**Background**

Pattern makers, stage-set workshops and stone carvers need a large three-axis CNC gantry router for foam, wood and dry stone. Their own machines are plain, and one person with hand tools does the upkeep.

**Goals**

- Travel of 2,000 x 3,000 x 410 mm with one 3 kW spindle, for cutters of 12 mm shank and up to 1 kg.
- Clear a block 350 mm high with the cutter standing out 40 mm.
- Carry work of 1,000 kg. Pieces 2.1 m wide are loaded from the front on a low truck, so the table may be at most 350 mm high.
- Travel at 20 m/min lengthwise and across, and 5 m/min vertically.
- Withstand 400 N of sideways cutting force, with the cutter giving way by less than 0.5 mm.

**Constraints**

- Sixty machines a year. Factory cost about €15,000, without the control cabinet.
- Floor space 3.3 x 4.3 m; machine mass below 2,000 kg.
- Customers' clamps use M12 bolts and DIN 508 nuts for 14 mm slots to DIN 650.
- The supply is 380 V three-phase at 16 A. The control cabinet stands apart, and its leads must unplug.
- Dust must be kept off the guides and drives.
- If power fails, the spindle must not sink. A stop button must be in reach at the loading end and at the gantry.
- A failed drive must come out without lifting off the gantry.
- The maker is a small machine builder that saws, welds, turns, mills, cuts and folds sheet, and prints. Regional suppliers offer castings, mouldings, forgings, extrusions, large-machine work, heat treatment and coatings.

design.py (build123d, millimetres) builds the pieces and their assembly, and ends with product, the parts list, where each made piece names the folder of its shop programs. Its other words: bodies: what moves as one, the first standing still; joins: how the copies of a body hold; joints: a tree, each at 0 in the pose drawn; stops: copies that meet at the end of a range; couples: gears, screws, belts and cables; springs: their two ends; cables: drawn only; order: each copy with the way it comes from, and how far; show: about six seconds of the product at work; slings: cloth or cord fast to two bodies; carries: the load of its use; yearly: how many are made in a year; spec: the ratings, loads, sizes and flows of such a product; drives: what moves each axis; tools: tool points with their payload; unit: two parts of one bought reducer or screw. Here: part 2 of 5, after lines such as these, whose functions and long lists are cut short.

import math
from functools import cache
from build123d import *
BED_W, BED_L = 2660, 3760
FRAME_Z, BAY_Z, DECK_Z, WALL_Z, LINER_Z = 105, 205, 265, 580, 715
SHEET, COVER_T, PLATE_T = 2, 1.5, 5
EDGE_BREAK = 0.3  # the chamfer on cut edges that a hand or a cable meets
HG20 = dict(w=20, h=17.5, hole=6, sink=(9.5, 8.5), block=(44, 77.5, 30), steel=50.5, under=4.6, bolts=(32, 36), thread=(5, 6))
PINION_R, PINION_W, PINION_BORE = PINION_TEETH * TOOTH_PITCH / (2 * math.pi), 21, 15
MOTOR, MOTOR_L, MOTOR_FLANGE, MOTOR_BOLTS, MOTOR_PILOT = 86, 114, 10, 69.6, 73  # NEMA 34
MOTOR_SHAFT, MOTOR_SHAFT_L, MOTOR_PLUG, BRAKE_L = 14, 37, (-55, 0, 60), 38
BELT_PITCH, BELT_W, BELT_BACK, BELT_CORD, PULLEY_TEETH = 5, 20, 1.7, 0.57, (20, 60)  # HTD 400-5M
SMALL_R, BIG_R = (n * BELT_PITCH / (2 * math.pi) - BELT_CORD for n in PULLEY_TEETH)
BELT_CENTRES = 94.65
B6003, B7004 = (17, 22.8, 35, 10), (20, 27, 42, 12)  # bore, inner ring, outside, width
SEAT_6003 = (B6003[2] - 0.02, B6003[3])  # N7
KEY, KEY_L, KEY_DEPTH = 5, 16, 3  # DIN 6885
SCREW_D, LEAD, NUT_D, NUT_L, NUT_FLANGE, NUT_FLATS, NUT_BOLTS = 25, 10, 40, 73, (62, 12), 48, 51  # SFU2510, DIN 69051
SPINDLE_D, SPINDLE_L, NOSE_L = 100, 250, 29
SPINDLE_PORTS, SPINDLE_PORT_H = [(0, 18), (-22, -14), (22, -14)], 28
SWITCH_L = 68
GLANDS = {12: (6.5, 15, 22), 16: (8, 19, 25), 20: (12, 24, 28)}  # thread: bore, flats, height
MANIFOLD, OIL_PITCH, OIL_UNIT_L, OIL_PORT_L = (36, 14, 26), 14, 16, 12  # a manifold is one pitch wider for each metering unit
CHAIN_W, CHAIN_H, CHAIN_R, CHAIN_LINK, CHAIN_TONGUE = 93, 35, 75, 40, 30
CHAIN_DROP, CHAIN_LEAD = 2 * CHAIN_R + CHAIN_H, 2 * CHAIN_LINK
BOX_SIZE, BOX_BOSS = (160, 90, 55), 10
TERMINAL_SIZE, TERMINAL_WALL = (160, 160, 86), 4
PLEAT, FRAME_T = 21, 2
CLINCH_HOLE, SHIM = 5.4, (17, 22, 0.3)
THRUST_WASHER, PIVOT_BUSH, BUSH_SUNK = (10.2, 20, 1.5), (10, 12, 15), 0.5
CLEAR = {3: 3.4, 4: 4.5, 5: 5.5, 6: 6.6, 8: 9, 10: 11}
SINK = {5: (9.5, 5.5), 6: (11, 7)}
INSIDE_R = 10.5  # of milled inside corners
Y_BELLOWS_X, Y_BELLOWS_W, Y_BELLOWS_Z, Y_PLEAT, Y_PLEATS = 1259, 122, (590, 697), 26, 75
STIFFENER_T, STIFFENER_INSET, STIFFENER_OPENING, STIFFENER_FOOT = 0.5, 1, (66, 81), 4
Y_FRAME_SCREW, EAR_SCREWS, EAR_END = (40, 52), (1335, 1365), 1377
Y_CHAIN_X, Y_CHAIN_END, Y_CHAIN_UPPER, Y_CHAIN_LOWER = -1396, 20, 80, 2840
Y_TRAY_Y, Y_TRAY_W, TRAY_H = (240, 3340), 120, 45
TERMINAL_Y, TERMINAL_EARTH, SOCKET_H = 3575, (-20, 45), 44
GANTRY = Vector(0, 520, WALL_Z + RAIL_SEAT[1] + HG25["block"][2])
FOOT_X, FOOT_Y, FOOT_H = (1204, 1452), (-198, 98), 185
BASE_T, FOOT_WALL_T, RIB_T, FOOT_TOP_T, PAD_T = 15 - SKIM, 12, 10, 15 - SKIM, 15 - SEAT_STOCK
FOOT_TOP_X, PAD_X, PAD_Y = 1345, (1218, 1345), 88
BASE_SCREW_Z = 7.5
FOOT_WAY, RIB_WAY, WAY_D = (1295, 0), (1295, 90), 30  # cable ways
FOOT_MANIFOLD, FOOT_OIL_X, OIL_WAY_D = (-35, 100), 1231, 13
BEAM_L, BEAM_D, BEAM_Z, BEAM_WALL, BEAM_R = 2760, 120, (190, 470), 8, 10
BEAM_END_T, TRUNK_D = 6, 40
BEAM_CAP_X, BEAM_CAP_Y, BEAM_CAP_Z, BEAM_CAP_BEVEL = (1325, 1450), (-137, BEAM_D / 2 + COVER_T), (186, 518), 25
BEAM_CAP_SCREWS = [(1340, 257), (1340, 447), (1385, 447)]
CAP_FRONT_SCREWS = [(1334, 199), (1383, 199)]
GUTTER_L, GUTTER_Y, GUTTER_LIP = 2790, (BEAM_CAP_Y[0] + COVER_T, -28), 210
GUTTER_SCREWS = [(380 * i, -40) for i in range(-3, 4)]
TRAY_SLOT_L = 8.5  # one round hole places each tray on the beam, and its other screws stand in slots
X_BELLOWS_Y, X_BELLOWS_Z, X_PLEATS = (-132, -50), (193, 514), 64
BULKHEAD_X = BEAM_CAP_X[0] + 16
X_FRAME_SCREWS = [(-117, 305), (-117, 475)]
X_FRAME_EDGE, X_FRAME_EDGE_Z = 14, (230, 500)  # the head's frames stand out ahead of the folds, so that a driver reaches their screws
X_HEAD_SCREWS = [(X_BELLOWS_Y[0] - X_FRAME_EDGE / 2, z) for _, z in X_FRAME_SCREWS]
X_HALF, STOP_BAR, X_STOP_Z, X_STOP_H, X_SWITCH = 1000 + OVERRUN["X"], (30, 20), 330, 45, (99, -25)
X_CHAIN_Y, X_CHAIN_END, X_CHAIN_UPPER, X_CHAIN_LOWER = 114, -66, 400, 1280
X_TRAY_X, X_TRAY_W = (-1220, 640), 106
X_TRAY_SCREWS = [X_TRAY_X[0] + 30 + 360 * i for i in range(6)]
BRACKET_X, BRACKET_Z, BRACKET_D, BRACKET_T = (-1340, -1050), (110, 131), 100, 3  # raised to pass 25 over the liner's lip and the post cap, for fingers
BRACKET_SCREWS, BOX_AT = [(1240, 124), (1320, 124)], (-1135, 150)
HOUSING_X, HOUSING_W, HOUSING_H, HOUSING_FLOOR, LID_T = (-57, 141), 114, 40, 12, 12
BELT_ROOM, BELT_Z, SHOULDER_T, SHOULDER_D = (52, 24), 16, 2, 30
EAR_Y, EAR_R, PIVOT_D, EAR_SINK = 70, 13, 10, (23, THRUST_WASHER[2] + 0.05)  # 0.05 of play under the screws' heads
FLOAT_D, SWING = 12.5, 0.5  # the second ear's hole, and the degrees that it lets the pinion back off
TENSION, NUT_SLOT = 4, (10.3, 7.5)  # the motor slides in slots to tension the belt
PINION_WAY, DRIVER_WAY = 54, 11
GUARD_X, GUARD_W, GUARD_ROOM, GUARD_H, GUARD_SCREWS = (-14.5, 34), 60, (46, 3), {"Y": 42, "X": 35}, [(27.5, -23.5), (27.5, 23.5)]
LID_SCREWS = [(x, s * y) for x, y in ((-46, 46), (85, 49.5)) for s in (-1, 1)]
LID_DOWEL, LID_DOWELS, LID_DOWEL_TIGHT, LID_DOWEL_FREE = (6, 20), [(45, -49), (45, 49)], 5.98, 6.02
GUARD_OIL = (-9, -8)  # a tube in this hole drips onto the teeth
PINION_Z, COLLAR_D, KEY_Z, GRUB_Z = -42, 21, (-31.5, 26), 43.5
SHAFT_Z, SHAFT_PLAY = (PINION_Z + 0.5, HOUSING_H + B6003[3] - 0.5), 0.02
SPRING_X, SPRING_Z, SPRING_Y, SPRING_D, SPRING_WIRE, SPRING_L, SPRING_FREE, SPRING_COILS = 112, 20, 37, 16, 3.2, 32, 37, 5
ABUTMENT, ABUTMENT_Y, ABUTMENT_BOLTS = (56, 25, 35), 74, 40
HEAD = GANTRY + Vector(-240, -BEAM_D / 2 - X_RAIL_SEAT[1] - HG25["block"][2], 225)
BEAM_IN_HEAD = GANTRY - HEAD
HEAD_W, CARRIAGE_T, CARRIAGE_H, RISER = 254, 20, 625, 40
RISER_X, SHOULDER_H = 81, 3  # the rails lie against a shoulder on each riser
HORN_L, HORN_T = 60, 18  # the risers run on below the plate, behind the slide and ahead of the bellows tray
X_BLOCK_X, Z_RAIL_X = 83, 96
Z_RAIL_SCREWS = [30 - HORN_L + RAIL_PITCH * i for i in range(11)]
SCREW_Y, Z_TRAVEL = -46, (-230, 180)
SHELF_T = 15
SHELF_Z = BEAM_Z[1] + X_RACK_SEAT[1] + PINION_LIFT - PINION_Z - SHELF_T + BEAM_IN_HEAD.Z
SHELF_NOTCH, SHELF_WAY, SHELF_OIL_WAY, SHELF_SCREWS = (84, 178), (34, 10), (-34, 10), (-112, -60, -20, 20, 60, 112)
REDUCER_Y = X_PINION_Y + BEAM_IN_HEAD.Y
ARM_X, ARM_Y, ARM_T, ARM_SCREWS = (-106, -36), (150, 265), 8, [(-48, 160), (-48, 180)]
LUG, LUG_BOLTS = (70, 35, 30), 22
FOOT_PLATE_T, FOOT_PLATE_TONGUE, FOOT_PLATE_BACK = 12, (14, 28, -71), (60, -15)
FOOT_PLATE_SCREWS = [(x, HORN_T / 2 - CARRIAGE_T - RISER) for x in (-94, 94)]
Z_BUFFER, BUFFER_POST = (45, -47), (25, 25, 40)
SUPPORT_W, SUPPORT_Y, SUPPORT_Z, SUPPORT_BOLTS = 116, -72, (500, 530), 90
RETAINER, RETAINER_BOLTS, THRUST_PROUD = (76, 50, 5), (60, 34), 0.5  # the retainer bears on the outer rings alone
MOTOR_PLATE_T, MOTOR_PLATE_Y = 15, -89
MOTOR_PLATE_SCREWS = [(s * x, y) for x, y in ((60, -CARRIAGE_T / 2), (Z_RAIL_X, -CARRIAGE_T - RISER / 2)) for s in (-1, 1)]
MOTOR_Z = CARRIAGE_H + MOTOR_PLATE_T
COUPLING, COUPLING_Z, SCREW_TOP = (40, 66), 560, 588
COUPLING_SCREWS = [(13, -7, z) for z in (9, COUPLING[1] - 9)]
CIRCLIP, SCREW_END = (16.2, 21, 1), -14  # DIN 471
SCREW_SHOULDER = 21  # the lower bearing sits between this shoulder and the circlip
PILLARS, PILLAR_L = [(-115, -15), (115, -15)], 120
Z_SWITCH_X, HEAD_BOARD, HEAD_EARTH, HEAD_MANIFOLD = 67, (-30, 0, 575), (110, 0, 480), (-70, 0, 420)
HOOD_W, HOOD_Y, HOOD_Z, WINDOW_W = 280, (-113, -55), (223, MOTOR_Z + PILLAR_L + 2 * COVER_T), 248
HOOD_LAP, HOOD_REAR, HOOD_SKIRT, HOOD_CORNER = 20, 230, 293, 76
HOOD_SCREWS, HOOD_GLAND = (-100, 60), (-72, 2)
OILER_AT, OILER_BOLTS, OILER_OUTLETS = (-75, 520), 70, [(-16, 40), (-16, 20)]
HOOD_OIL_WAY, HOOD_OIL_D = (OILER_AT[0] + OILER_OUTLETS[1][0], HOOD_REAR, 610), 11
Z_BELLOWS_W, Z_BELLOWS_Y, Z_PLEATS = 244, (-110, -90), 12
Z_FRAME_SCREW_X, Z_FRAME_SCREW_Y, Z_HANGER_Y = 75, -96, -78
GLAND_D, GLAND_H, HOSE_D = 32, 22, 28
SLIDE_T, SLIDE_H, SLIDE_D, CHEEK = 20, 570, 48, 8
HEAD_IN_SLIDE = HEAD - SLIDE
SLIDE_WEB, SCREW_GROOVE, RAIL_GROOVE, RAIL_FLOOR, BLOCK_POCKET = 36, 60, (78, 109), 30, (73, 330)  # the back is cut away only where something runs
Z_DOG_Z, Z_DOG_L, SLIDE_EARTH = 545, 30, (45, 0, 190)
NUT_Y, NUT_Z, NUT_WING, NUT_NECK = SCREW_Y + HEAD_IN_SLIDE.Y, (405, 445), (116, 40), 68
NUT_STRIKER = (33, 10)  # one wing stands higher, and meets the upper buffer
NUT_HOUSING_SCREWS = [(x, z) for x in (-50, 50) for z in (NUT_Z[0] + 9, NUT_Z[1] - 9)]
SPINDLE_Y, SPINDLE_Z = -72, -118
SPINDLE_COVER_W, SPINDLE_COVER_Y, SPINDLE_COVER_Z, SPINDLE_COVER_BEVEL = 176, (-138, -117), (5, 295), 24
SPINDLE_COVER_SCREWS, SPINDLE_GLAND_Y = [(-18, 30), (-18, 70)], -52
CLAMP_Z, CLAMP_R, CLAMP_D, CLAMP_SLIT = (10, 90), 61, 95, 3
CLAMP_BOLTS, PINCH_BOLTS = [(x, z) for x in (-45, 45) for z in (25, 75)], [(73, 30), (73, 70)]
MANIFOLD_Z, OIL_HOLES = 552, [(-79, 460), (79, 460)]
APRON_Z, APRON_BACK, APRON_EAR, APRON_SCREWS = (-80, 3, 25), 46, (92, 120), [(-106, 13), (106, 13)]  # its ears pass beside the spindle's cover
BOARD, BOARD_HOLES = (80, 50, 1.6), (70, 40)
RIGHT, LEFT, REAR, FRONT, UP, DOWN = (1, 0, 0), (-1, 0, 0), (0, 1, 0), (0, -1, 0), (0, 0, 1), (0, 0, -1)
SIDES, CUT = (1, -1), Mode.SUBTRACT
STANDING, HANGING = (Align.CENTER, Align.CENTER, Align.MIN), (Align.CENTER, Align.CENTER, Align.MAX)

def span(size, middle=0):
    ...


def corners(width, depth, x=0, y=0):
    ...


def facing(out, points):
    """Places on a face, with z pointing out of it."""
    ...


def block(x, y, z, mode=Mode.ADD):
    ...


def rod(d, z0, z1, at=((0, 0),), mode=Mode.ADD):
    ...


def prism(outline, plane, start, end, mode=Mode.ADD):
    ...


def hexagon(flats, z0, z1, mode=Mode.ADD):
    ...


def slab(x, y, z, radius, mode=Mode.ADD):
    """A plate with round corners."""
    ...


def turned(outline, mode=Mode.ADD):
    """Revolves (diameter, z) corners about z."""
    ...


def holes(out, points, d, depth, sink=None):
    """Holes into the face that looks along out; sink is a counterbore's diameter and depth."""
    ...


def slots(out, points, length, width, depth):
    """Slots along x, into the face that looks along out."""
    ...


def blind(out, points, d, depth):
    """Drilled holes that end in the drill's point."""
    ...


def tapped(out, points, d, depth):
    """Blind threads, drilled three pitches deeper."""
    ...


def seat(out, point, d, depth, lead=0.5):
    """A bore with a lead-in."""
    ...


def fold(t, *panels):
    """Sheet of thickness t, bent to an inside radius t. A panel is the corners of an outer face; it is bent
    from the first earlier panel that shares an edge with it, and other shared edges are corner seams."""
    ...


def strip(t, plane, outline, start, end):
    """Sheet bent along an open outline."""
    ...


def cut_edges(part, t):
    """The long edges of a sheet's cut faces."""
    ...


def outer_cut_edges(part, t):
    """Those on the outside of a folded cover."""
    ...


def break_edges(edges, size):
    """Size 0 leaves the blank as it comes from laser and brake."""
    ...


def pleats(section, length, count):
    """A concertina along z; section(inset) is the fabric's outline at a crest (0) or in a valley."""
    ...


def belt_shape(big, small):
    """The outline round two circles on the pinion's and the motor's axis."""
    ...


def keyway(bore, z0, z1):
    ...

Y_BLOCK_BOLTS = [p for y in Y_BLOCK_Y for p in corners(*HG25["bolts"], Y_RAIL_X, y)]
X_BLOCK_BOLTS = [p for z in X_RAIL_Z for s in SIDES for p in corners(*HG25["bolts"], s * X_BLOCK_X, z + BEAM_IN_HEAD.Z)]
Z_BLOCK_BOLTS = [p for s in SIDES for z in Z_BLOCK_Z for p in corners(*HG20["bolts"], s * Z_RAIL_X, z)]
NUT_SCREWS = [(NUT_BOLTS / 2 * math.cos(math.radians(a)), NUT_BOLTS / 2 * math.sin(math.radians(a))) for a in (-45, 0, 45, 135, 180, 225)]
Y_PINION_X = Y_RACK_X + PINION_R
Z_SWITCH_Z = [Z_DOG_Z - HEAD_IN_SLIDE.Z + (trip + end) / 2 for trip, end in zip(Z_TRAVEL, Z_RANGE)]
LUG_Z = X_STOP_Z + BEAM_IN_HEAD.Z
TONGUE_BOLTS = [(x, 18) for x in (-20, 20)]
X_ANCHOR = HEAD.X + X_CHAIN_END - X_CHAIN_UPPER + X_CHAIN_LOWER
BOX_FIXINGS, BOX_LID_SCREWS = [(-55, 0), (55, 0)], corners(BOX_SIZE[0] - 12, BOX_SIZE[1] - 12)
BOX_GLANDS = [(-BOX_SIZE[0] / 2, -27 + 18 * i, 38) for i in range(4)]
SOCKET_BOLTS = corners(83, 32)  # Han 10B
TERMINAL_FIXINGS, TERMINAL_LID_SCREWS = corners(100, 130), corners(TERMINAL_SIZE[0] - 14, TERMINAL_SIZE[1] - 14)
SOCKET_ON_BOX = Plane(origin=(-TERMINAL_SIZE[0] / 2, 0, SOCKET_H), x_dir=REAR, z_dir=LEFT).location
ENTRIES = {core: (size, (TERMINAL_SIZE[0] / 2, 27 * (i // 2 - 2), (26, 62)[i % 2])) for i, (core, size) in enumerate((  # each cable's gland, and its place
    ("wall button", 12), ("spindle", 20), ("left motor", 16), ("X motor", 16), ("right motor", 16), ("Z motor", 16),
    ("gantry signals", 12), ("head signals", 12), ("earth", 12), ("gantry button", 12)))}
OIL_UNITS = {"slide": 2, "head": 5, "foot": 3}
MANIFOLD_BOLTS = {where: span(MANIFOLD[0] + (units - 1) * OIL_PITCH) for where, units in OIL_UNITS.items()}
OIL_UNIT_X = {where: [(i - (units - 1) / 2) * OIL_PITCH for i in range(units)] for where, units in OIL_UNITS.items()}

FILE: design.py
def make_right_beam_cap(edge=EDGE_BREAK):
    depth, b = BEAM_CAP_X[1] - BEAM_CAP_X[0], BEAM_CAP_BEVEL
    (y0, y1), (z0, z1) = BEAM_CAP_Y, span(BEAM_CAP_Z[1] - BEAM_CAP_Z[0])
    end = [(depth, y0 + b, z0 + b), (depth, y1 - b, z0 + b), (depth, y1 - b, z1 - b), (depth, y0 + b, z1 - b)]
    rim = [(depth - b, y0, z0), (depth - b, y1, z0), (depth - b, y1, z1), (depth - b, y0, z1)]
    mouth = [(0, y, z) for _, y, z in rim]
    with BuildPart() as part:
        fold(COVER_T, end, *[[a[i - 1], a[i], c[i], c[i - 1]] for a, c in ((end, rim), (rim, mouth)) for i in range(4)])
        holes(REAR, [(x - BEAM_CAP_X[0], y1, z - sum(BEAM_CAP_Z) / 2) for x, z in BEAM_CAP_SCREWS], CLEAR[5], COVER_T)
        holes(FRONT, [(x - BEAM_CAP_X[0], y0, z - sum(BEAM_CAP_Z) / 2) for x, z in CAP_FRONT_SCREWS], CLEAR[4], COVER_T)
        block((0, PAD_X[1] + 2 - BEAM_CAP_X[0]), (-PAD_Y - 2, y1), (z0, z0 + 5), CUT)  # round the pad
        break_edges(outer_cut_edges(part, COVER_T), edge)
    return part.part


def make_left_beam_cap(edge=EDGE_BREAK):
    return mirror(make_right_beam_cap(edge), Plane.YZ)


def make_bellows_tray(edge=EDGE_BREAK):
    with BuildPart() as part:
        strip(COVER_T, Plane.YZ, [(GUTTER_Y[1], -COVER_T), (GUTTER_Y[0], -COVER_T), (GUTTER_Y[0], GUTTER_LIP - BEAM_Z[0])], *span(GUTTER_L))
        for s in SIDES:
            block((s * FOOT_X[0], s * FOOT_X[1]), (-PAD_Y - 6, 0), (-COVER_T, 0), CUT)
        break_edges(cut_edges(part, COVER_T).filter_by(Axis.X), edge)
        holes(UP, [(x, y, 0) for x, y in GUTTER_SCREWS if x == 0], CLEAR[5], COVER_T)
        slots(UP, [(x, y, 0) for x, y in GUTTER_SCREWS if x != 0], TRAY_SLOT_L, CLEAR[5], COVER_T)
        holes(FRONT, [(s * x, GUTTER_Y[0], z - BEAM_Z[0]) for s in SIDES for x, z in CAP_FRONT_SCREWS], CLINCH_HOLE, COVER_T)
    return part.part


def make_x_chain_tray(edge=EDGE_BREAK):
    with BuildPart() as part:
        strip(SHEET, Plane.YZ, [(0, TRAY_H + 12), (0, -SHEET), (X_TRAY_W, -SHEET), (X_TRAY_W, TRAY_H)], *X_TRAY_X)
        break_edges(cut_edges(part, SHEET), edge)
        holes(FRONT, [(X_TRAY_SCREWS[-1], 0, TRAY_H)], CLEAR[5], SHEET)  # beside the chain's anchor
        slots(FRONT, [(x, 0, TRAY_H) for x in X_TRAY_SCREWS[:-1]], TRAY_SLOT_L, CLEAR[5], SHEET)
        holes(UP, [(X_ANCHOR + y, X_CHAIN_Y - BEAM_D / 2 + x, 0) for x, y in TONGUE_BOLTS], CLEAR[6], SHEET)
    return part.part


def make_box_bracket():
    with BuildPart() as part:
        strip(BRACKET_T, Plane.YZ, [(BRACKET_D, BRACKET_Z[0]), (0, BRACKET_Z[0]), (0, BRACKET_Z[1])], *BRACKET_X)
        holes(FRONT, [(-x, 0, z) for x, z in BRACKET_SCREWS], CLEAR[5], BRACKET_T)
        holes(UP, [(BOX_AT[0] + x, BOX_AT[1] - FOOT_Y[1] + y, BRACKET_Z[0] + BRACKET_T) for x, y in BOX_FIXINGS], CLEAR[5], BRACKET_T)
    return part.part


# ================================================================ belt reducer, the same on both feet and on the carriage
def make_reducer_housing():
    with BuildPart() as part:
        with BuildSketch() as outline:
            with Locations((sum(HOUSING_X) / 2, 0)):
                RectangleRounded(HOUSING_X[1] - HOUSING_X[0], HOUSING_W, 8)
            SlotCenterToCenter(2 * EAR_Y, 2 * EAR_R, rotation=90)
            fillet([v for v in outline.vertices() if abs(v.X) < 2 * EAR_R and abs(v.Y) < EAR_Y - 1], 11)
        extrude(amount=HOUSING_H)
        extrude(Pos(Z=HOUSING_FLOOR) * belt_shape(*BELT_ROOM), HOUSING_H, dir=UP, mode=CUT)
        seat(UP, (0, 0, HOUSING_FLOOR), *SEAT_6003)
        rod(SHOULDER_D, 0, SHOULDER_T, mode=CUT)
        holes(UP, [(0, EAR_Y, HOUSING_H)], PIVOT_BUSH[1], HOUSING_H, EAR_SINK)
        holes(UP, [(0, -EAR_Y, HOUSING_H)], FLOAT_D, HOUSING_H, EAR_SINK)  # this ear floats under its screw's head
        tapped(UP, [(*p, HOUSING_H) for p in LID_SCREWS], 6, 15)
        blind(UP, [(*p, HOUSING_H) for p in LID_DOWELS], LID_DOWEL[0] - 0.2, LID_DOWEL[1] / 2 + 2)
        holes(UP, [(*p, HOUSING_H) for p in LID_DOWELS], LID_DOWEL_TIGHT, LID_DOWEL[1] / 2)
        holes(DOWN, [(Y_BLOCK_BOLTS[6][0] - Y_PINION_X, s * Y_BLOCK_BOLTS[6][1], 0) for s in SIDES], 19, 7)  # over a block screw's head
        for s in SIDES:
            blind((0, s, 0), [(SPRING_X, s * HOUSING_W / 2, SPRING_Z)], SPRING_D + 1, HOUSING_W / 2 - SPRING_Y - 0.3)
    return part.part


LID_SLOTS = [((BELT_CENTRES, 0), TENSION, MOTOR_PILOT + 0.2, LID_T),  # middle, travel, width, depth from below
             *[(p, *size) for size in ((TENSION + 3, *NUT_SLOT), (TENSION, CLEAR[6], LID_T)) for p in corners(MOTOR_BOLTS, MOTOR_BOLTS, BELT_CENTRES)]]


def make_reducer_lid():
    with BuildPart() as part:
        slab(HOUSING_X, span(HOUSING_W), (0, LID_T), 8)
        seat(DOWN, (0, 0, 0), *SEAT_6003)
        rod(SHOULDER_D, 0, LID_T, mode=CUT)
        for middle, travel, width, depth in LID_SLOTS:
            with BuildSketch():
                with Locations(middle):
                    SlotCenterToCenter(travel, width)
            extrude(amount=depth, mode=CUT)
        rod(CLEAR[6], 0, LID_T, LID_SCREWS, CUT)
        rod(LID_DOWEL_FREE, 0, LID_T, LID_DOWELS, CUT)
    return part.part


def pinion_guard(height):
    """Stands round the pinion to within 3 of the rack's teeth."""
    width, middle = GUARD_ROOM
    with BuildPart() as part:
        slab(GUARD_X, span(GUARD_W), (-height, 0), 3)
        rod(width, -height, 0, [(middle, 0)], CUT)
        block((-width, middle), span(width), (-height, 0), CUT)
        rod(CLEAR[5], -height, 0, GUARD_SCREWS, CUT)
        holes(REAR, [(GUARD_OIL[0], GUARD_W / 2, GUARD_OIL[1])], 4.1, GUARD_W)
    return part.part


def make_y_pinion_guard():
    return pinion_guard(GUARD_H["Y"])


def make_x_pinion_guard():
    return pinion_guard(GUARD_H["X"])


def make_pinion_shaft():
    (low, high), step = SHAFT_Z, PINION_Z + PINION_W
    small, journal = PINION_BORE - SHAFT_PLAY, B6003[0]
    with BuildPart() as part:
        turned([(0, low), (small - 1, low), (small, low + 0.5), (small, step), (COLLAR_D, step), (COLLAR_D, SHOULDER_T),
                (journal, SHOULDER_T), (journal, high - 0.5), (journal - 1, high), (0, high)])
        tapped(DOWN, [(0, 0, low)], 6, 12)
        tapped(UP, [(0, 0, high)], 6, 12)
        for d, z in zip((PINION_BORE, journal), KEY_Z):
            with BuildSketch(Plane.YZ.offset(d / 2 - KEY_DEPTH)):
                with Locations((0, z)):
                    SlotOverall(KEY_L, KEY, rotation=90)
            extrude(amount=KEY, mode=CUT)
    return part.part


def make_key():
    with BuildPart() as part:
        with BuildSketch(Plane.YZ):
            SlotOverall(KEY_L, KEY, rotation=90)
        extrude(amount=KEY)
    return part.part


def pulley_rim(radius, teeth):
    with BuildSketch(Plane.XY.offset(BELT_Z - 1)) as sketch:
        Circle(radius)
        with PolarLocations(radius - 0.6, teeth):
            Circle(1.6, mode=CUT)
    extrude(sketch.sketch, BELT_W + 2)


def make_large_pulley():
    """Flanged below, as the small one is above; its hub is faced to order and, with a shim, spaces the two bearings."""
    with BuildPart() as part:
        pulley_rim(BIG_R, PULLEY_TEETH[1])
        rod(100, BELT_Z - 2.5, BELT_Z - 1)
        rod(SHIM[1], HOUSING_FLOOR, HOUSING_H - SHIM[2])
        rod(B6003[0], 0, HOUSING_H, mode=CUT)
        keyway(B6003[0], 0, HOUSING_H)
    return part.part


def make_small_pulley():
    with BuildPart() as part:
        pulley_rim(SMALL_R, PULLEY_TEETH[0])
        rod(36, BELT_Z + BELT_W + 1, BELT_Z + BELT_W + 2.5)
        rod(28, BELT_Z + BELT_W + 2.5, GRUB_Z + 5)
        rod(MOTOR_SHAFT, 0, GRUB_Z + 5, mode=CUT)
        keyway(MOTOR_SHAFT, 0, GRUB_Z + 5)
        holes(LEFT, [(-14, 0, GRUB_Z)], 5, 8)
    return part.part


def make_belt():
    """Its back and cords, without the teeth"""
    with BuildPart() as part:
        extrude(belt_shape(BIG_R + BELT_BACK, SMALL_R + BELT_BACK), BELT_W, dir=UP)
        extrude(belt_shape(BIG_R, SMALL_R), BELT_W, dir=UP, mode=CUT)
    return part.part


def make_mesh_spring():
    with BuildPart() as part:
        rod(SPRING_D, 0, SPRING_L)
        rod(SPRING_D - 2 * SPRING_WIRE, 0, SPRING_L, mode=CUT)
    return part.part


def make_spring_block():
    with BuildPart() as part:
        Box(*ABUTMENT, align=STANDING)
        holes(REAR, [(0, ABUTMENT[1] / 2, SPRING_Z)], 20, ABUTMENT[1])
        rod(CLEAR[6], 0, ABUTMENT[2], [(x, 0) for x in span(ABUTMENT_BOLTS)], CUT)
    return part.part


def motor_case(stack):
    """The flange on z = 0, the shaft down; what stands above the stack is the brake."""
    with BuildPart() as part:
        slab(span(MOTOR), span(MOTOR), (0, stack), 5)
        for x, y in corners(MOTOR, MOTOR):
            slab(span(29, x), span(29, y), (MOTOR_FLANGE, stack), 6, CUT)
        if stack < MOTOR_L:
            rod(MOTOR - 6, stack, MOTOR_L)
        rod(MOTOR_PILOT - 0.05, -2, 0)
        block((MOTOR_PLUG[0], 0), span(24), span(16, MOTOR_PLUG[2]))  # keyed plug
        rod(6.5, 0, MOTOR_FLANGE, corners(MOTOR_BOLTS, MOTOR_BOLTS), CUT)
        rod(MOTOR_SHAFT + 0.06, -2, stack - 4, mode=CUT)
        rod(52.6, 14, stack - 14, mode=CUT)
    return part.part


def motor_rotor(stack, keyed):
    with BuildPart() as part:
        rod(MOTOR_SHAFT, -MOTOR_SHAFT_L, stack - 5)
        rod(52, 14.05, stack - 14.05)
        if keyed:
            block((0, MOTOR_SHAFT / 2 + KEY - KEY_DEPTH), span(KEY), (2 - MOTOR_SHAFT_L, -10))
    return part.part


def make_stepper():
    return motor_case(MOTOR_L)


def make_stepper_rotor():
    return motor_rotor(MOTOR_L, True)


def make_brake_stepper():
    return motor_case(MOTOR_L - BRAKE_L)


def make_brake_stepper_rotor():
    return motor_rotor(MOTOR_L - BRAKE_L, False)


# ================================================================ carriage
RISER_Y, HORN_X, CARRIAGE_Z = -CARRIAGE_T - RISER, Z_RAIL_X + HG20["w"] / 2, (-HORN_L, CARRIAGE_H)
CARRIAGE_FRONT_CUTS = [(span(2 * RISER_X), (RISER_Y - SHOULDER_H, -CARRIAGE_T), CARRIAGE_Z),
                       *[((s * (HORN_X - HG20["w"]), s * HEAD_W / 2), (RISER_Y - SHOULDER_H, RISER_Y), CARRIAGE_Z) for s in SIDES]]
CARRIAGE_BACK_CUT = (span(HEAD_W), (RISER_Y + HORN_T, 0), (-HORN_L, 0))


def make_carriage_plate():
    """In one piece with its risers: the rails' seats, their shoulders and the bearing block's face are milled in one holding."""
    front = lambda points, y=-CARRIAGE_T: [(x, y, z) for x, z in points]
    sunk = X_BLOCK_BOLTS + [(x, SHELF_Z + SHELF_T / 2) for x in SHELF_SCREWS] + [(x, LUG_Z) for x in span(LUG_BOLTS)]
    with BuildPart() as part:
        with BuildSketch(Plane.XZ) as outline:
            Rectangle(HEAD_W, CARRIAGE_H, align=(Align.CENTER, Align.MIN))
            Rectangle(2 * HORN_X, HORN_L, align=(Align.CENTER, Align.MAX))
            fillet([v for v in outline.vertices().group_by(Axis.Y)[1] if abs(v.X) < HORN_X + 1], INSIDE_R)
        extrude(amount=SHOULDER_H - RISER_Y)
        for cut in [*CARRIAGE_FRONT_CUTS, CARRIAGE_BACK_CUT]:
            block(*cut, CUT)
        flanks = [e for e in part.edges().filter_by(Axis.Z) if abs(e.center().X) > HORN_X + INSIDE_R and e.center().Y < -CARRIAGE_T]
        chamfer([*flanks, *part.faces().sort_by(Axis.Y)[-1].edges()], EDGE_BREAK)
        holes(FRONT, front(sunk, RISER_Y), CLEAR[6], -RISER_Y, (SINK[6][0], RISER + SINK[6][1]))
        tapped(FRONT, front([(s * Z_RAIL_X, z) for s in SIDES for z in Z_RAIL_SCREWS], RISER_Y), 5, 13)
        holes(FRONT, front([(x, sum(SUPPORT_Z) / 2) for x in span(SUPPORT_BOLTS)]), CLEAR[8], CARRIAGE_T)
        holes(FRONT, front([(Z_SWITCH_X, z) for z in Z_SWITCH_Z]), 12, CARRIAGE_T)
        tapped(REAR, [(x, 0, z) for x, z in corners(*BOARD_HOLES, HEAD_BOARD[0], HEAD_BOARD[2])], 3, 10)
        tapped(REAR, [HEAD_EARTH, *[(HEAD_MANIFOLD[0] + x, 0, HEAD_MANIFOLD[2]) for x in MANIFOLD_BOLTS["head"]]], 5, 13)
        tapped(DOWN, [(*p, -HORN_L) for p in FOOT_PLATE_SCREWS], 8, 16)
        tapped(UP, [(*p, CARRIAGE_H) for p in MOTOR_PLATE_SCREWS], 6, 17)
        for s in SIDES:
            tapped((s, 0, 0), [(s * HEAD_W / 2, y + BEAM_IN_HEAD.Y, z + BEAM_IN_HEAD.Z) for y, z in X_HEAD_SCREWS], 4, 9)
    return part.part


def make_motor_shelf():
    rear = HOOD_REAR - COVER_T
    with BuildPart() as part:
        block(span(HEAD_W), (0, rear), (0, SHELF_T))
        slab((SHELF_NOTCH[0], HEAD_W), (SHELF_NOTCH[1], 2 * rear), (0, SHELF_T), 12, CUT)  # cable way
        rod(PINION_WAY, 0, SHELF_T, [(0, REDUCER_Y + 2)], CUT)
        rod(5, 0, SHELF_T, [(y, REDUCER_Y + x) for x, y in GUARD_SCREWS], CUT)
        rod(9, 0, SHELF_T, [SHELF_WAY], CUT)
        rod(OIL_WAY_D, 0, SHELF_T, [SHELF_OIL_WAY], CUT)
        rod(8, 0, SHELF_T, [(s * EAR_Y, REDUCER_Y) for s in SIDES], CUT)
        rod(6, 0, SHELF_T, [(-ABUTMENT_Y, y) for y in span(ABUTMENT_BOLTS, REDUCER_Y - SPRING_X)] + ARM_SCREWS, CUT)
        rod(12, 0, SHELF_T, [(s * X_SWITCH[0], X_SWITCH[1] + BEAM_IN_HEAD.Y) for s in SIDES], CUT)
        tapped(FRONT, [(x, 0, SHELF_T / 2) for x in SHELF_SCREWS], 6, 19)
        tapped(REAR, [(x, rear, SHELF_T / 2) for x in HOOD_SCREWS], 5, 11)
    return part.part


def make_chain_arm():
    with BuildPart() as part:
        slab(ARM_X, ARM_Y, (-ARM_T, 0), 5)
        rod(CLEAR[6], -ARM_T, 0, ARM_SCREWS, CUT)
        rod(6, -ARM_T, 0, [(X_CHAIN_END + y, X_CHAIN_Y + BEAM_IN_HEAD.Y + x) for x, y in TONGUE_BOLTS], CUT)
    return part.part


def make_stop_lug():
    with BuildPart() as part:
        Box(*LUG)
        tapped(FRONT, [(x, -LUG[1] / 2, 0) for x in span(LUG_BOLTS)], 6, 19)
        for s in SIDES:
            tapped((s, 0, 0), [(s * LUG[0] / 2, 0, 0)], 6, 12)
    return part.part


def make_lower_bearing_plate():
    """Ties the risers' lower ends, and stays behind the way of the guide blocks. The bearing floats in an H7 through bore."""
    tip, root, front = FOOT_PLATE_TONGUE
    half = [(tip, front), (root, RISER_Y), (HORN_X, RISER_Y), (HORN_X, RISER_Y + HORN_T), FOOT_PLATE_BACK]
    with BuildPart() as part:
        with BuildSketch() as outline:
            Polygon(*half, *[(-x, y) for x, y in reversed(half)], align=None)
            fillet([v for v in outline.vertices() if abs(abs(v.X) - root) < 1], INSIDE_R)
        extrude(amount=FOOT_PLATE_T, dir=DOWN)
        seat(UP, (0, SCREW_Y, 0), B6003[2], FOOT_PLATE_T)
        rod(CLEAR[8], -FOOT_PLATE_T, 0, FOOT_PLATE_SCREWS, CUT)
        rod(CLEAR[6], -FOOT_PLATE_T, 0, [Z_BUFFER], CUT)
    return part.part


def make_buffer_post():
    with BuildPart() as part:
        Box(*BUFFER_POST, align=STANDING)
        tapped(UP, [(0, 0, BUFFER_POST[2])], 6, 12)
        tapped(DOWN, [(0, 0, 0)], 6, 15)
    return part.part


def make_upper_bearing_block():
    high = SUPPORT_Z[1] - SUPPORT_Z[0] - THRUST_PROUD
    with BuildPart() as part:
        slab(span(SUPPORT_W), (SUPPORT_Y, -CARRIAGE_T), (0, high), 3)
        seat(UP, (0, SCREW_Y, high), B7004[2], 2 * B7004[3] - THRUST_PROUD)
        rod(B7004[2] - 6, 0, high, [(0, SCREW_Y)], CUT)
        tapped(UP, [(*p, high) for p in corners(*RETAINER_BOLTS, 0, SCREW_Y)], 5, 13)
        tapped(REAR, [(x, -CARRIAGE_T, (high + THRUST_PROUD) / 2) for x in span(SUPPORT_BOLTS)], 8, 17)
        tapped(DOWN, [(*Z_BUFFER, 0)], 6, 12)
    return part.part


def make_bearing_retainer():
    with BuildPart() as part:
        slab(span(RETAINER[0]), span(RETAINER[1]), (0, RETAINER[2]), 5)
        rod(B7004[2] - 6, 0, RETAINER[2], mode=CUT)
        rod(CLEAR[5], 0, RETAINER[2], corners(*RETAINER_BOLTS), CUT)
    return part.part


def make_motor_plate():
    with BuildPart() as part:
        slab(span(HEAD_W), (MOTOR_PLATE_Y, 0), (0, MOTOR_PLATE_T), 3)
        seat(UP, (0, SCREW_Y, MOTOR_PLATE_T), MOTOR_PILOT, MOTOR_PLATE_T)
        rod(6, 0, MOTOR_PLATE_T, corners(MOTOR_BOLTS, MOTOR_BOLTS, 0, SCREW_Y), CUT)
        rod(CLEAR[6], 0, MOTOR_PLATE_T, MOTOR_PLATE_SCREWS, CUT)
        rod(5, 0, MOTOR_PLATE_T, PILLARS, CUT)
        rod(4, 0, MOTOR_PLATE_T, [(s * Z_FRAME_SCREW_X, Z_HANGER_Y) for s in SIDES], CUT)
    return part.part


def make_ball_screw():
    """Bought with its journals ground; the ball track is left plain"""
    shoulder = SUPPORT_Z[1] - 2 * B7004[3]
    with BuildPart() as part:
        with Locations((0, 0, -HORN_L)):
            rod(B6003[0], SCREW_END, -B6003[3] - CIRCLIP[2] - 0.1)
            rod(CIRCLIP[0], SCREW_END, 0)
            rod(B6003[0], -B6003[3], 0)
            rod(SCREW_SHOULDER, 0, 2)
        rod(SCREW_D, 2 - HORN_L, shoulder)
        rod(B7004[0], shoulder, SUPPORT_Z[1] + 18)
        rod(MOTOR_SHAFT, SUPPORT_Z[1], SCREW_TOP)
        ends = part.edges().filter_by(GeomType.CIRCLE).sort_by(Axis.Z)
        chamfer([ends[0], ends[-1]], 0.5)
    return part.part


def make_ball_nut():
    with BuildPart() as part:
        with BuildSketch():
            Circle(NUT_FLANGE[0] / 2)
            Rectangle(NUT_FLANGE[0] + 2, NUT_FLATS, mode=Mode.INTERSECT)
        extrude(amount=NUT_FLANGE[1])
        rod(NUT_D - 0.03, -NUT_L, 0)
        rod(SCREW_D + 0.1, -NUT_L, NUT_FLANGE[1], mode=CUT)
        rod(CLEAR[6], 0, NUT_FLANGE[1], NUT_SCREWS, CUT)
    return part.part


def make_bearing_locknut():
    with BuildPart() as part:
        turned([(20, 0), (26, 0), (26, 2), (32, 3), (32, 14), (20, 14)])
        with Locations((0, 0, 7)), PolarLocations(16, 4):
            Box(4, 4, 7, align=STANDING, mode=CUT)
    return part.part


def make_coupling():
    d, length = COUPLING
    with BuildPart() as part:
        turned([(MOTOR_SHAFT, 0), (d, 0), (d, 25), (d - 3, 25), (d - 3, length - 25), (d, length - 25), (d, length), (MOTOR_SHAFT, length)])
        for z in ((0, 18), (length - 18, length)):
            block((0, d), span(1.5), z, CUT)  # slit clamping hubs
        holes(FRONT, [(x, -d / 2, z) for x, _, z in COUPLING_SCREWS], CLEAR[5], d / 2, (SINK[5][0], d / 2 + COUPLING_SCREWS[0][1]))
        holes(FRONT, COUPLING_SCREWS, 5, d)
    return part.part


def make_hood_front(edge=EDGE_BREAK):
    w, v, (y0, y1), (z0, z1) = HOOD_W / 2, WINDOW_W / 2, HOOD_Y, HOOD_Z
    with BuildPart() as part:
        fold(COVER_T, [(x, y0, z) for x, z in ((-w, z0), (-v, z0), (-v, MOTOR_Z), (v, MOTOR_Z), (v, z0), (w, z0), (w, z1), (-w, z1))],
             [(-w, y0, z1), (w, y0, z1), (w, y1, z1), (-w, y1, z1)],
             *[[(x, y0, z0), (x, y0, z1), (x, y1, z1), (x, y1, z0)] for x in (-w, w)])
        break_edges(outer_cut_edges(part, COVER_T), edge)
    return part.part


HOOD_TOP, HOOD_INSIDE = HOOD_Z[1] - COVER_T, HOOD_W - 4 * COVER_T
HOOD_OUTLINE = [(HOOD_Y[1] - HOOD_LAP, HOOD_TOP), (HOOD_REAR - HOOD_CORNER, HOOD_TOP), (HOOD_REAR, HOOD_TOP - HOOD_CORNER)]


def make_hood_side(edge=EDGE_BREAK):
    with BuildPart() as part:
        prism([*HOOD_OUTLINE, (HOOD_REAR, HOOD_SKIRT), (HOOD_Y[1] - HOOD_LAP, HOOD_SKIRT)], Plane.YZ, *span(COVER_T))
        break_edges(cut_edges(part, COVER_T), edge)
    return part.part


def make_hood_back():
    with BuildPart() as part:
        strip(COVER_T, Plane.YZ, [*HOOD_OUTLINE, (HOOD_REAR, SHELF_Z + 0.5)], *span(HOOD_INSIDE))
        holes(UP, [(*p, HOOD_TOP) for p in PILLARS], CLEAR[5], COVER_T)
        holes(UP, [(*HOOD_GLAND, HOOD_TOP)], GLAND_D + 0.5, COVER_T)
        holes(REAR, [HOOD_OIL_WAY], HOOD_OIL_D, COVER_T)
        holes(REAR, [(x, HOOD_REAR, SHELF_Z + SHELF_T / 2) for x in HOOD_SCREWS], CLEAR[5], COVER_T)
        holes(REAR, [(x, HOOD_REAR, OILER_AT[1]) for x in span(OILER_BOLTS, OILER_AT[0])], CLEAR[5], COVER_T)
    return part.part

# ================================================================ slide and spindle
SLIDE_GROOVES = [(span(HEAD_W - 2 * CHEEK), (SLIDE_WEB, SLIDE_D), (NUT_Z[0], SLIDE_H)),  # its end is the nut housing's shoulder
                 (span(SCREW_GROOVE), (SLIDE_WEB, SLIDE_D), (0, SLIDE_H)),
                 *[([s * x for x in RAIL_GROOVE], (RAIL_FLOOR, SLIDE_D), (0, SLIDE_H)) for s in SIDES],
                 *[((s * BLOCK_POCKET[0], s * (HEAD_W / 2 - CHEEK)), (SLIDE_T, SLIDE_D), (BLOCK_POCKET[1], SLIDE_H)) for s in SIDES]]


def make_slide():
    front, web, back = (lambda points, y=y: [(x, y, z) for x, z in points] for y in (0, SLIDE_WEB, SLIDE_D))
    with BuildPart() as part:
        block(span(HEAD_W), (0, SLIDE_D), (0, SLIDE_H))
        chamfer(part.edges().filter_by(Axis.Y), EDGE_BREAK)
        for x, (floor, _), (start, end) in SLIDE_GROOVES:
            with BuildSketch(Plane.XZ.offset(-SLIDE_D)) as groove:
                with Locations((min(x), start)):
                    Rectangle(max(x) - min(x), end - start, align=Align.MIN)
                if start:
                    fillet(groove.vertices().group_by(Axis.Y)[0], INSIDE_R)
            extrude(amount=SLIDE_D - floor, mode=CUT)
        holes(FRONT, front(Z_BLOCK_BOLTS), CLEAR[5], SLIDE_T, SINK[5])
        levels = part.faces().filter_by(Axis.Y).group_by(Axis.Y)
        chamfer((levels[0] + levels[-1]).edges(), EDGE_BREAK)
        holes(REAR, back(CLAMP_BOLTS), CLEAR[8], SLIDE_D, (15, SLIDE_D - SLIDE_T))
        holes(FRONT, front(OIL_HOLES), 6, SLIDE_T)
        tapped(FRONT, front([(x, MANIFOLD_Z) for x in MANIFOLD_BOLTS["slide"]] + APRON_SCREWS) + [SLIDE_EARTH], 5, 13)
        tapped(REAR, web([*NUT_HOUSING_SCREWS, (Z_SWITCH_X, Z_DOG_Z)]), 6, 12)
        tapped(UP, [(s * Z_FRAME_SCREW_X, Z_FRAME_SCREW_Y + HEAD_IN_SLIDE.Y, SLIDE_H) for s in SIDES], 4, 9)
    return part.part


NUT_FLANGE_CUT = ((-NUT_WING[0] / 2, NUT_STRIKER[0]), (SLIDE_WEB - NUT_Y, NUT_FLATS / 2), [NUT_Z[1] - NUT_Z[0] + z for z in (0, NUT_STRIKER[1])])


def make_nut_housing():
    high, back = NUT_Z[1] - NUT_Z[0], SLIDE_WEB - NUT_Y
    with BuildPart() as part:
        with BuildSketch() as outline:
            with Locations((0, back)):
                Rectangle(*NUT_WING, align=(Align.CENTER, Align.MIN))
                Rectangle(NUT_NECK, NUT_FLATS / 2 - back, align=(Align.CENTER, Align.MIN))
            fillet([v for v in outline.vertices().group_by(Axis.Y)[1] if abs(v.X) < NUT_NECK / 2 + 1], INSIDE_R)
        extrude(amount=high + NUT_STRIKER[1])
        block(*NUT_FLANGE_CUT, CUT)
        seat(UP, (0, 0, high), NUT_D, high)
        tapped(UP, [(*p, high) for p in NUT_SCREWS], 6, 15)
        holes(FRONT, [(x, back, z - NUT_Z[0]) for x, z in NUT_HOUSING_SCREWS], CLEAR[6], NUT_WING[1])
    return part.part


def make_z_dog():
    """A spacer whose screw's head is the target of both Z switches."""
    with BuildPart() as part:
        turned([(CLEAR[6], 0), (12, 0), (12, Z_DOG_L - 0.5), (11, Z_DOG_L), (CLEAR[6], Z_DOG_L)])
    return part.part


def make_slide_apron(edge=EDGE_BREAK):
    """Hides the lower ends of the Z rails and the screw when the slide is up."""
    w, (low, middle, high), (inner, outer), top = HEAD_W / 2, APRON_Z, APRON_EAR, -1
    half = [(inner, middle), (inner, high), (outer, high), (outer, top), (w, top), (w, low)]
    with BuildPart() as part:
        fold(COVER_T, [(x, -COVER_T, z) for x, z in [*half, *[(-x, z) for x, z in reversed(half)]]],
             *[[(x, -COVER_T, low), (x, -COVER_T, top), (x, APRON_BACK, top), (x, APRON_BACK, low)] for x in (-w, w)])
        break_edges(ShapeList(outer_cut_edges(part, COVER_T)).group_by(Axis.Z)[0], edge)
        holes(FRONT, [(x, -COVER_T, z) for x, z in APRON_SCREWS], CLEAR[5], COVER_T)
    return part.part


def make_spindle_clamp():
    half, (low, high) = SPINDLE_COVER_W / 2 - COVER_T, CLAMP_Z
    with BuildPart() as part:
        with BuildSketch(Plane.XY.offset(low)) as outline:
            Rectangle(2 * half, CLAMP_D, align=(Align.CENTER, Align.MAX))
            with Locations((0, SPINDLE_Y)):
                Circle(CLAMP_R)
            fillet([v for v in outline.vertices() if abs(v.X) < CLAMP_R], 11)
        extrude(amount=high - low)
        seat(UP, (0, SPINDLE_Y, high), SPINDLE_D, high - low)
        block((0, half), span(CLAMP_SLIT, SPINDLE_Y), CLAMP_Z, CUT)
        holes(FRONT, [(x, -CLAMP_D, z) for x, z in PINCH_BOLTS], CLEAR[8], CLAMP_D + SPINDLE_Y)
        tapped(FRONT, [(x, SPINDLE_Y + CLAMP_SLIT / 2, z) for x, z in PINCH_BOLTS], 8, 18)
        tapped(REAR, [(x, 0, z) for x, z in CLAMP_BOLTS], 8, 17)
        for s in SIDES:
            tapped((s, 0, 0), [(s * half, *p) for p in SPINDLE_COVER_SCREWS], 5, 11)
    return part.part


def make_spindle():
    with BuildPart() as part:
        d = SPINDLE_D - 0.02
        turned([(0, SPINDLE_L), (d - 6, SPINDLE_L), (d, SPINDLE_L - 3), (d, 23), (d - 1.5, 22), (d, 21), (d, 3), (d - 6, 0),
                (35.06, 0), (35.06, 70), (50.6, 70), (50.6, 190), (20.06, 190), (20.06, 225), (0, 225)])
        rod(26, SPINDLE_L, SPINDLE_L + SPINDLE_PORT_H, SPINDLE_PORTS[:1])  # four-pin plug
        rod(13, SPINDLE_L, SPINDLE_L + SPINDLE_PORT_H, SPINDLE_PORTS[1:])  # water in and out
        holes(FRONT, [(0, -d / 2, 14)], 4, 6, (9, 2))  # the nose cap's sunk screw
    return part.part


def make_spindle_shaft():
    """The nose is ER25: M32 x 1.5 round a cone of 8 degrees."""
    with BuildPart() as part:
        turned([(0, 224), (20, 224), (20, 189.95), (50, 189.95), (50, 70.05), (35, 70.05), (35, -6), (32, -6), (32, -22), (25, -22), (16.6, 8), (0, 8)])
    return part.part


def make_collet():
    with BuildPart() as part:
        turned([(12, 5), (17.44, 5), (25, -22), (26, -23), (26, -25), (21, -NOSE_L), (12, -NOSE_L)])
        with Locations((0, 0, -NOSE_L)), PolarLocations(10, 6):
            Box(10, 0.6, 25, align=STANDING, mode=CUT)
    return part.part


def make_collet_nut():
    with BuildPart() as part:
        turned([(32, -9), (42, -9), (42, 3 - NOSE_L), (38, -NOSE_L), (21, -NOSE_L), (26, -25), (26, -23), (32, -23)])
        with Locations((0, 0, -NOSE_L)), PolarLocations(21, 6):
            Box(5, 5, 11, align=STANDING, mode=CUT)
    return part.part


def make_spindle_cover(edge=EDGE_BREAK):
    w, (face, y), (z0, z1), b = SPINDLE_COVER_W / 2, SPINDLE_COVER_Y, SPINDLE_COVER_Z, SPINDLE_COVER_BEVEL
    front = [(b - w, face, z0), (b - w, face, z1 - b), (w - b, face, z1 - b), (w - b, face, z0)]
    rim = [(-w, y, z0), (-w, y, z1), (w, y, z1), (w, y, z0)]
    back = [(x, -0.5, z) for x, _, z in rim]
    with BuildPart() as part:
        fold(COVER_T, front, *[[a[i], a[i + 1], c[i + 1], c[i]] for a, c in ((front, rim), (rim, back)) for i in range(3)])
        break_edges(outer_cut_edges(part, COVER_T), edge)
        holes(UP, [(0, SPINDLE_GLAND_Y, z1)], GLAND_D + 0.5, COVER_T)
        for s in SIDES:
            holes((s, 0, 0), [(s * w, *p) for p in SPINDLE_COVER_SCREWS], CLEAR[5], COVER_T)
    return part.part


def oil_manifold(where):
    """Its back on y = 0, the metering units below. The slide's is fed from the left; the others have two ports on top, in and onward."""
    width, depth, height = MANIFOLD[0] + OIL_UNITS[where] * OIL_PITCH, *MANIFOLD[1:]
    with BuildPart() as part:
        block(span(width), (-depth, 0), span(height))
        rod(10, -height / 2 - OIL_UNIT_L, 0, [(x, -depth / 2) for x in OIL_UNIT_X[where]])
        if where == "slide":
            with Locations(*facing(LEFT, [(-width / 2, -depth / 2, 0)])):
                Cylinder(5, OIL_PORT_L, align=STANDING)
        else:
            rod(10, 0, height / 2 + OIL_PORT_L, [(s * OIL_PITCH, -depth / 2) for s in SIDES])
        holes(REAR, [(x, 0, 0) for x in MANIFOLD_BOLTS[where]], CLEAR[5], depth)
    return part.part


def make_oil_manifold():
    return oil_manifold("slide")


def make_head_oil_manifold():
    return oil_manifold("head")


def make_foot_oil_manifold():
    return oil_manifold("foot")


def make_oil_banjo():
    with BuildPart() as part:
        turned([(2.5, -8), (6, -8), (6, 0), (10, 0), (10, 8), (0, 8), (0, 6), (2.5, 6)])
        hexagon(8, 8, 11)
    return part.part


def make_hand_oiler():
    with BuildPart() as part:
        block(span(OILER_BOLTS + 16), (0, 4), span(30))
        slab(span(54), (2, 62), span(30), 6)
        slab(span(50), (6, 60), (-100, -15), 8)  # tank
        rod(8, 15, 50, [(8, 36)])
        rod(28, 50, 62, [(8, 36)])  # pump knob
        rod(10, 15, 27, OILER_OUTLETS)
        holes(FRONT, [(x, 0, 0) for x in span(OILER_BOLTS)], CLEAR[5], 4)
    return part.part


# ================================================================ bellows: coated fabric, bonded to end frames
def y_bellows(length):
    """A PVC stiffener in each crest stands on the wall's top and carries the folds over stops and dogs; its outer foot runs between rack and dog."""
    high, folded = Y_BELLOWS_Z[1] - Y_BELLOWS_Z[0], length - 2 * FRAME_T
    (way_w, way_h), upright = STIFFENER_OPENING, (Align.CENTER, Align.MIN)

    def section(valley):
        w, h = Y_BELLOWS_W / 2 - valley * Y_PLEAT, high - valley * Y_PLEAT
        return [(w, 0), (w, h), (-w, h), (-w, 0), (2 - w, 0), (2 - w, h - 2), (w - 2, h - 2), (w - 2, 0)]
    with BuildPart() as part:
        with BuildSketch(*[Plane.XY.offset(folded * i / Y_PLEATS - STIFFENER_T / 2) for i in range(1, Y_PLEATS)]):
            Rectangle(Y_BELLOWS_W - 2 * STIFFENER_INSET, high - STIFFENER_INSET, align=upright)
            Rectangle(way_w + 2 * STIFFENER_FOOT, 2 * (Y_BELLOWS_Z[0] - WALL_Z))
            Rectangle(way_w, 2 * way_h, mode=CUT)
        extrude(amount=STIFFENER_T)
        pleats(section, folded, Y_PLEATS)
    return part.part


def make_front_y_bellows():
    return y_bellows(GANTRY.Y + FOOT_Y[0])


def make_rear_y_bellows():
    return y_bellows(BED_L - GANTRY.Y - FOOT_Y[1])


def y_frame():
    high = Y_BELLOWS_Z[1] - Y_BELLOWS_Z[0]
    block(span(Y_BELLOWS_W), (0, high), (0, FRAME_T))
    slab(span(Y_BELLOWS_W - 2 * Y_PLEAT), span(2 * (high - Y_PLEAT)), (0, FRAME_T), 3, CUT)


def make_y_bellows_frame():
    """The fixed end, screwed from behind the wall's end plate."""
    with BuildPart() as part:
        y_frame()
        rod(4, 0, FRAME_T, [(s * Y_FRAME_SCREW[0], Y_FRAME_SCREW[1]) for s in SIDES], CUT)
    return part.part


def make_y_foot_frame():
    """The moving end, screwed to the foot by an ear beside the folds."""
    low = GANTRY.Z - Y_BELLOWS_Z[0]
    with BuildPart() as part:
        slab((0, EAR_END - Y_BELLOWS_X), (low, low + 2 * BASE_SCREW_Z), (0, FRAME_T), 3)
        y_frame()
        rod(CLEAR[5], 0, FRAME_T, [(x - Y_BELLOWS_X, low + BASE_SCREW_Z) for x in EAR_SCREWS], CUT)
    return part.part


def x_section(inset, width):
    (front, rear), (low, top) = X_BELLOWS_Y, X_BELLOWS_Z
    front, top = front + inset, top - inset
    return [(front, low), (front + width, low), (front + width, top - width), (rear, top - width), (rear, top), (front, top)]


def x_bellows(length):
    with BuildPart() as part:
        pleats(lambda valley: x_section(valley * PLEAT, 1.5), length - 2 * FRAME_T, X_PLEATS)
    return part.part


def make_left_x_bellows():
    return x_bellows(BULKHEAD_X + HEAD.X - HEAD_W / 2)


def make_right_x_bellows():
    return x_bellows(BULKHEAD_X - HEAD.X - HEAD_W / 2)


def make_x_bellows_frame():
    """The fixed end, screwed from behind the bulkhead."""
    with BuildPart() as part:
        prism(x_section(0, PLEAT + 4), Plane.XY, 0, FRAME_T)
        rod(4, 0, FRAME_T, X_FRAME_SCREWS, CUT)
    return part.part


def make_x_head_frame(edge=EDGE_BREAK):
    with BuildPart() as part:
        prism(x_section(0, PLEAT + 4), Plane.XY, 0, FRAME_T)
        slab(span(2 * X_FRAME_EDGE, X_BELLOWS_Y[0]), X_FRAME_EDGE_Z, (0, FRAME_T), 3)
        break_edges(cut_edges(part, FRAME_T).group_by(Axis.X)[0], edge)
        rod(CLEAR[4], 0, FRAME_T, X_HEAD_SCREWS, CUT)
    return part.part


def make_z_bellows():
    def section(valley):
        y = Z_BELLOWS_Y[1] - 1 if valley else Z_BELLOWS_Y[0]
        return [(-Z_BELLOWS_W / 2, y), (Z_BELLOWS_W / 2, y), (Z_BELLOWS_W / 2, y + 1), (-Z_BELLOWS_W / 2, y + 1)]
    with BuildPart() as part:
        pleats(section, MOTOR_Z + HEAD_IN_SLIDE.Z - SLIDE_H - FRAME_T, Z_PLEATS)
    return part.part


def make_z_bellows_frame(screw_y=Z_FRAME_SCREW_Y):
    with BuildPart() as part:
        block(span(Z_BELLOWS_W), (Z_BELLOWS_Y[0], screw_y + 6), (0, FRAME_T))
        if screw_y > MOTOR_PLATE_Y:
            block(span(MOTOR + 6), (Z_BELLOWS_Y[1], 0), (0, FRAME_T), CUT)
        rod(CLEAR[4], 0, FRAME_T, [(s * Z_FRAME_SCREW_X, screw_y) for s in SIDES], CUT)
    return part.part


def make_z_bellows_hanger():
    return make_z_bellows_frame(Z_HANGER_Y)


# ================================================================ drag chains and electrics
def chain_run(length, low, tongue):
    """Straight links from y = 0, with the end link's tongue at a height."""
    inside = CHAIN_W - 16
    block(span(CHAIN_W), (0, length), (low, low + CHAIN_H))
    block(span(inside), (0, length), (low + 4, low + CHAIN_H - 4), CUT)
    with Locations(*[(0, CHAIN_LINK * (i + 0.5), low) for i in range(length // CHAIN_LINK)]):
        Box(inside, CHAIN_LINK / 2, CHAIN_H, align=STANDING, mode=CUT)
    block(span(inside), (length, length + CHAIN_TONGUE), (tongue, tongue + 4))
    rod(CLEAR[6], tongue, tongue + 4, [(x, length + y) for x, y in TONGUE_BOLTS], CUT)


def chain_lower(length):
    with BuildPart() as part:
        chain_run(length, 0, 0)
        block(span(CHAIN_W - 16), (0, CHAIN_LEAD), (4, CHAIN_H), CUT)
    return part.part


def chain_bow(length):
    with BuildPart() as part:
        with Locations(Pos(Z=CHAIN_DROP / 2) * Rot(Y=90)):
            Cylinder(CHAIN_R + CHAIN_H / 2, CHAIN_W)
            Cylinder(CHAIN_R + CHAIN_H / 2 - 4, CHAIN_W - 16, mode=CUT)
            Cylinder(CHAIN_R - CHAIN_H / 2 + 4, CHAIN_W)
            Cylinder(CHAIN_R - CHAIN_H / 2, CHAIN_W, mode=CUT)
            with PolarLocations(CHAIN_R, 12, 15):
                Box(2 * CHAIN_H, CHAIN_LINK / 2, CHAIN_W - 16, mode=CUT)
        block(span(CHAIN_W), (-CHAIN_DROP, 0), (CHAIN_H + 0.2, CHAIN_DROP), Mode.INTERSECT)
        chain_run(length, CHAIN_DROP - CHAIN_H, CHAIN_DROP - 4)
    return part.part


def make_y_chain_run():
    return chain_lower(Y_CHAIN_LOWER + CHAIN_LEAD)


def make_y_chain_bow():
    return chain_bow(Y_CHAIN_UPPER)


def make_x_chain_run():
    return chain_lower(X_CHAIN_LOWER + CHAIN_LEAD)


def make_x_chain_bow():
    return chain_bow(X_CHAIN_UPPER)


def make_junction_box():
    length, width, height = BOX_SIZE
    with BuildPart() as part:
        slab(span(length), span(width), (0, height), 5)
        slab(span(length - 8), span(width - 6), (3, height), 2, CUT)
        rod(10, 0, height, BOX_LID_SCREWS)
        rod(7, 0, BOX_BOSS, corners(*BOARD_HOLES))
        holes(UP, [(*p, height) for p in BOX_LID_SCREWS], 4, 10)
        holes(UP, [(*p, BOX_BOSS) for p in corners(*BOARD_HOLES)], 3, 8)
        holes(LEFT, BOX_GLANDS, 12, 9)
        rod(CLEAR[5], 0, 3, BOX_FIXINGS, CUT)
    return part.part


def make_junction_box_lid():
    with BuildPart() as part:
        slab(span(BOX_SIZE[0]), span(BOX_SIZE[1]), (0, 3), 5)
        rod(CLEAR[4], 0, 3, BOX_LID_SCREWS, CUT)
    return part.part


def make_terminal_box():
    """Bought machined for its socket and glands."""
    (length, width, height), wall = TERMINAL_SIZE, TERMINAL_WALL
    with BuildPart() as part:
        slab(span(length), span(width), (0, height), 6)
        slab(span(length - 2 * wall), span(width - 2 * wall), (wall, height), 2, CUT)
        rod(12, 0, height, TERMINAL_LID_SCREWS)
        holes(UP, [(*p, height) for p in TERMINAL_LID_SCREWS], 5, 12)
        for size, at in ENTRIES.values():
            holes(RIGHT, [at], size, wall)
        with Locations(SOCKET_ON_BOX):
            Box(67, 37, wall, align=HANGING, mode=CUT)
            rod(4, -wall, 0, SOCKET_BOLTS, CUT)
        rod(CLEAR[5], 0, wall, [*TERMINAL_FIXINGS, TERMINAL_EARTH], CUT)
    return part.part


def make_terminal_box_lid():
    with BuildPart() as part:
        slab(span(TERMINAL_SIZE[0]), span(TERMINAL_SIZE[1]), (0, TERMINAL_WALL), 6)
        rod(CLEAR[5], 0, TERMINAL_WALL, TERMINAL_LID_SCREWS, CUT)
    return part.part


def make_sensor_board():
    with BuildPart() as part:
        Box(*BOARD, align=STANDING)
        rod(3.2, 0, BOARD[2], corners(*BOARD_HOLES), CUT)
    return part.part


def make_limit_switch():
    """The sensing face is on z = 0, the lead leaves at the top."""
    with BuildPart() as part:
        turned([(0, 0), (10.5, 0), (10.5, 2), (12, 2), (12, SWITCH_L), (0, SWITCH_L)])
    return part.part


def make_cable_gland(d=12):
    bore, flats, high = GLANDS[d]
    cap = 1.12 * flats
    with BuildPart() as part:
        turned([(bore, -8), (d, -8), (d, 5.5), (cap, 5.5), (cap, high - 6), (0.8 * flats, high), (bore, high)])
        hexagon(flats, 0, 3.5)
        rod(bore, 0, 4, mode=CUT)
    return part.part


def make_motor_gland():
    return make_cable_gland(16)


def make_spindle_gland():
    return make_cable_gland(20)


def grommet(d, wall):
    with BuildPart() as part:
        turned([(d - 6, 2), (d + 6, 2), (d + 6, 0), (d, 0), (d, -wall), (d + 2, -wall), (d - 1, -wall - 3), (d - 6, -wall - 3)])
    return part.part


def make_beam_grommet():
    return grommet(TRUNK_D, BEAM_WALL)


def make_rib_grommet():
    return grommet(WAY_D, RIB_T)


def make_foot_grommet():
    return grommet(WAY_D, FOOT_TOP_T)


def make_hood_grommet():
    return grommet(HOOD_OIL_D, COVER_T)


def make_hose_gland():
    with BuildPart() as part:
        rod(GLAND_D, -10, 0)
        hexagon(36, 0, 4)
        rod(HOSE_D + 5, 4, GLAND_H)
        rod(HOSE_D + 0.5, 4, GLAND_H, mode=CUT)
        rod(HOSE_D - 2, -10, 4, mode=CUT)
    return part.part


def make_machine_socket():
    """Han 10B: the flange on z = 0, the mouth above it, the terminals inside the box."""
    with BuildPart() as part:
        slab(span(93), span(43), (0, 4), 4)
        slab(span(73), span(43), (4, 29), 4)
        slab(span(65), span(35), (-20, 0), 2)
        slab(span(66), span(36), (14, 29), 2, CUT)
        block((28, 33), span(4), (14, 29))  # key
        with Locations((0, 0, 14)), GridLocations(7, 5, 7, 6):
            Cylinder(0.8, 9, align=STANDING)
        rod(CLEAR[4], 0, 4, SOCKET_BOLTS, CUT)
    return part.part
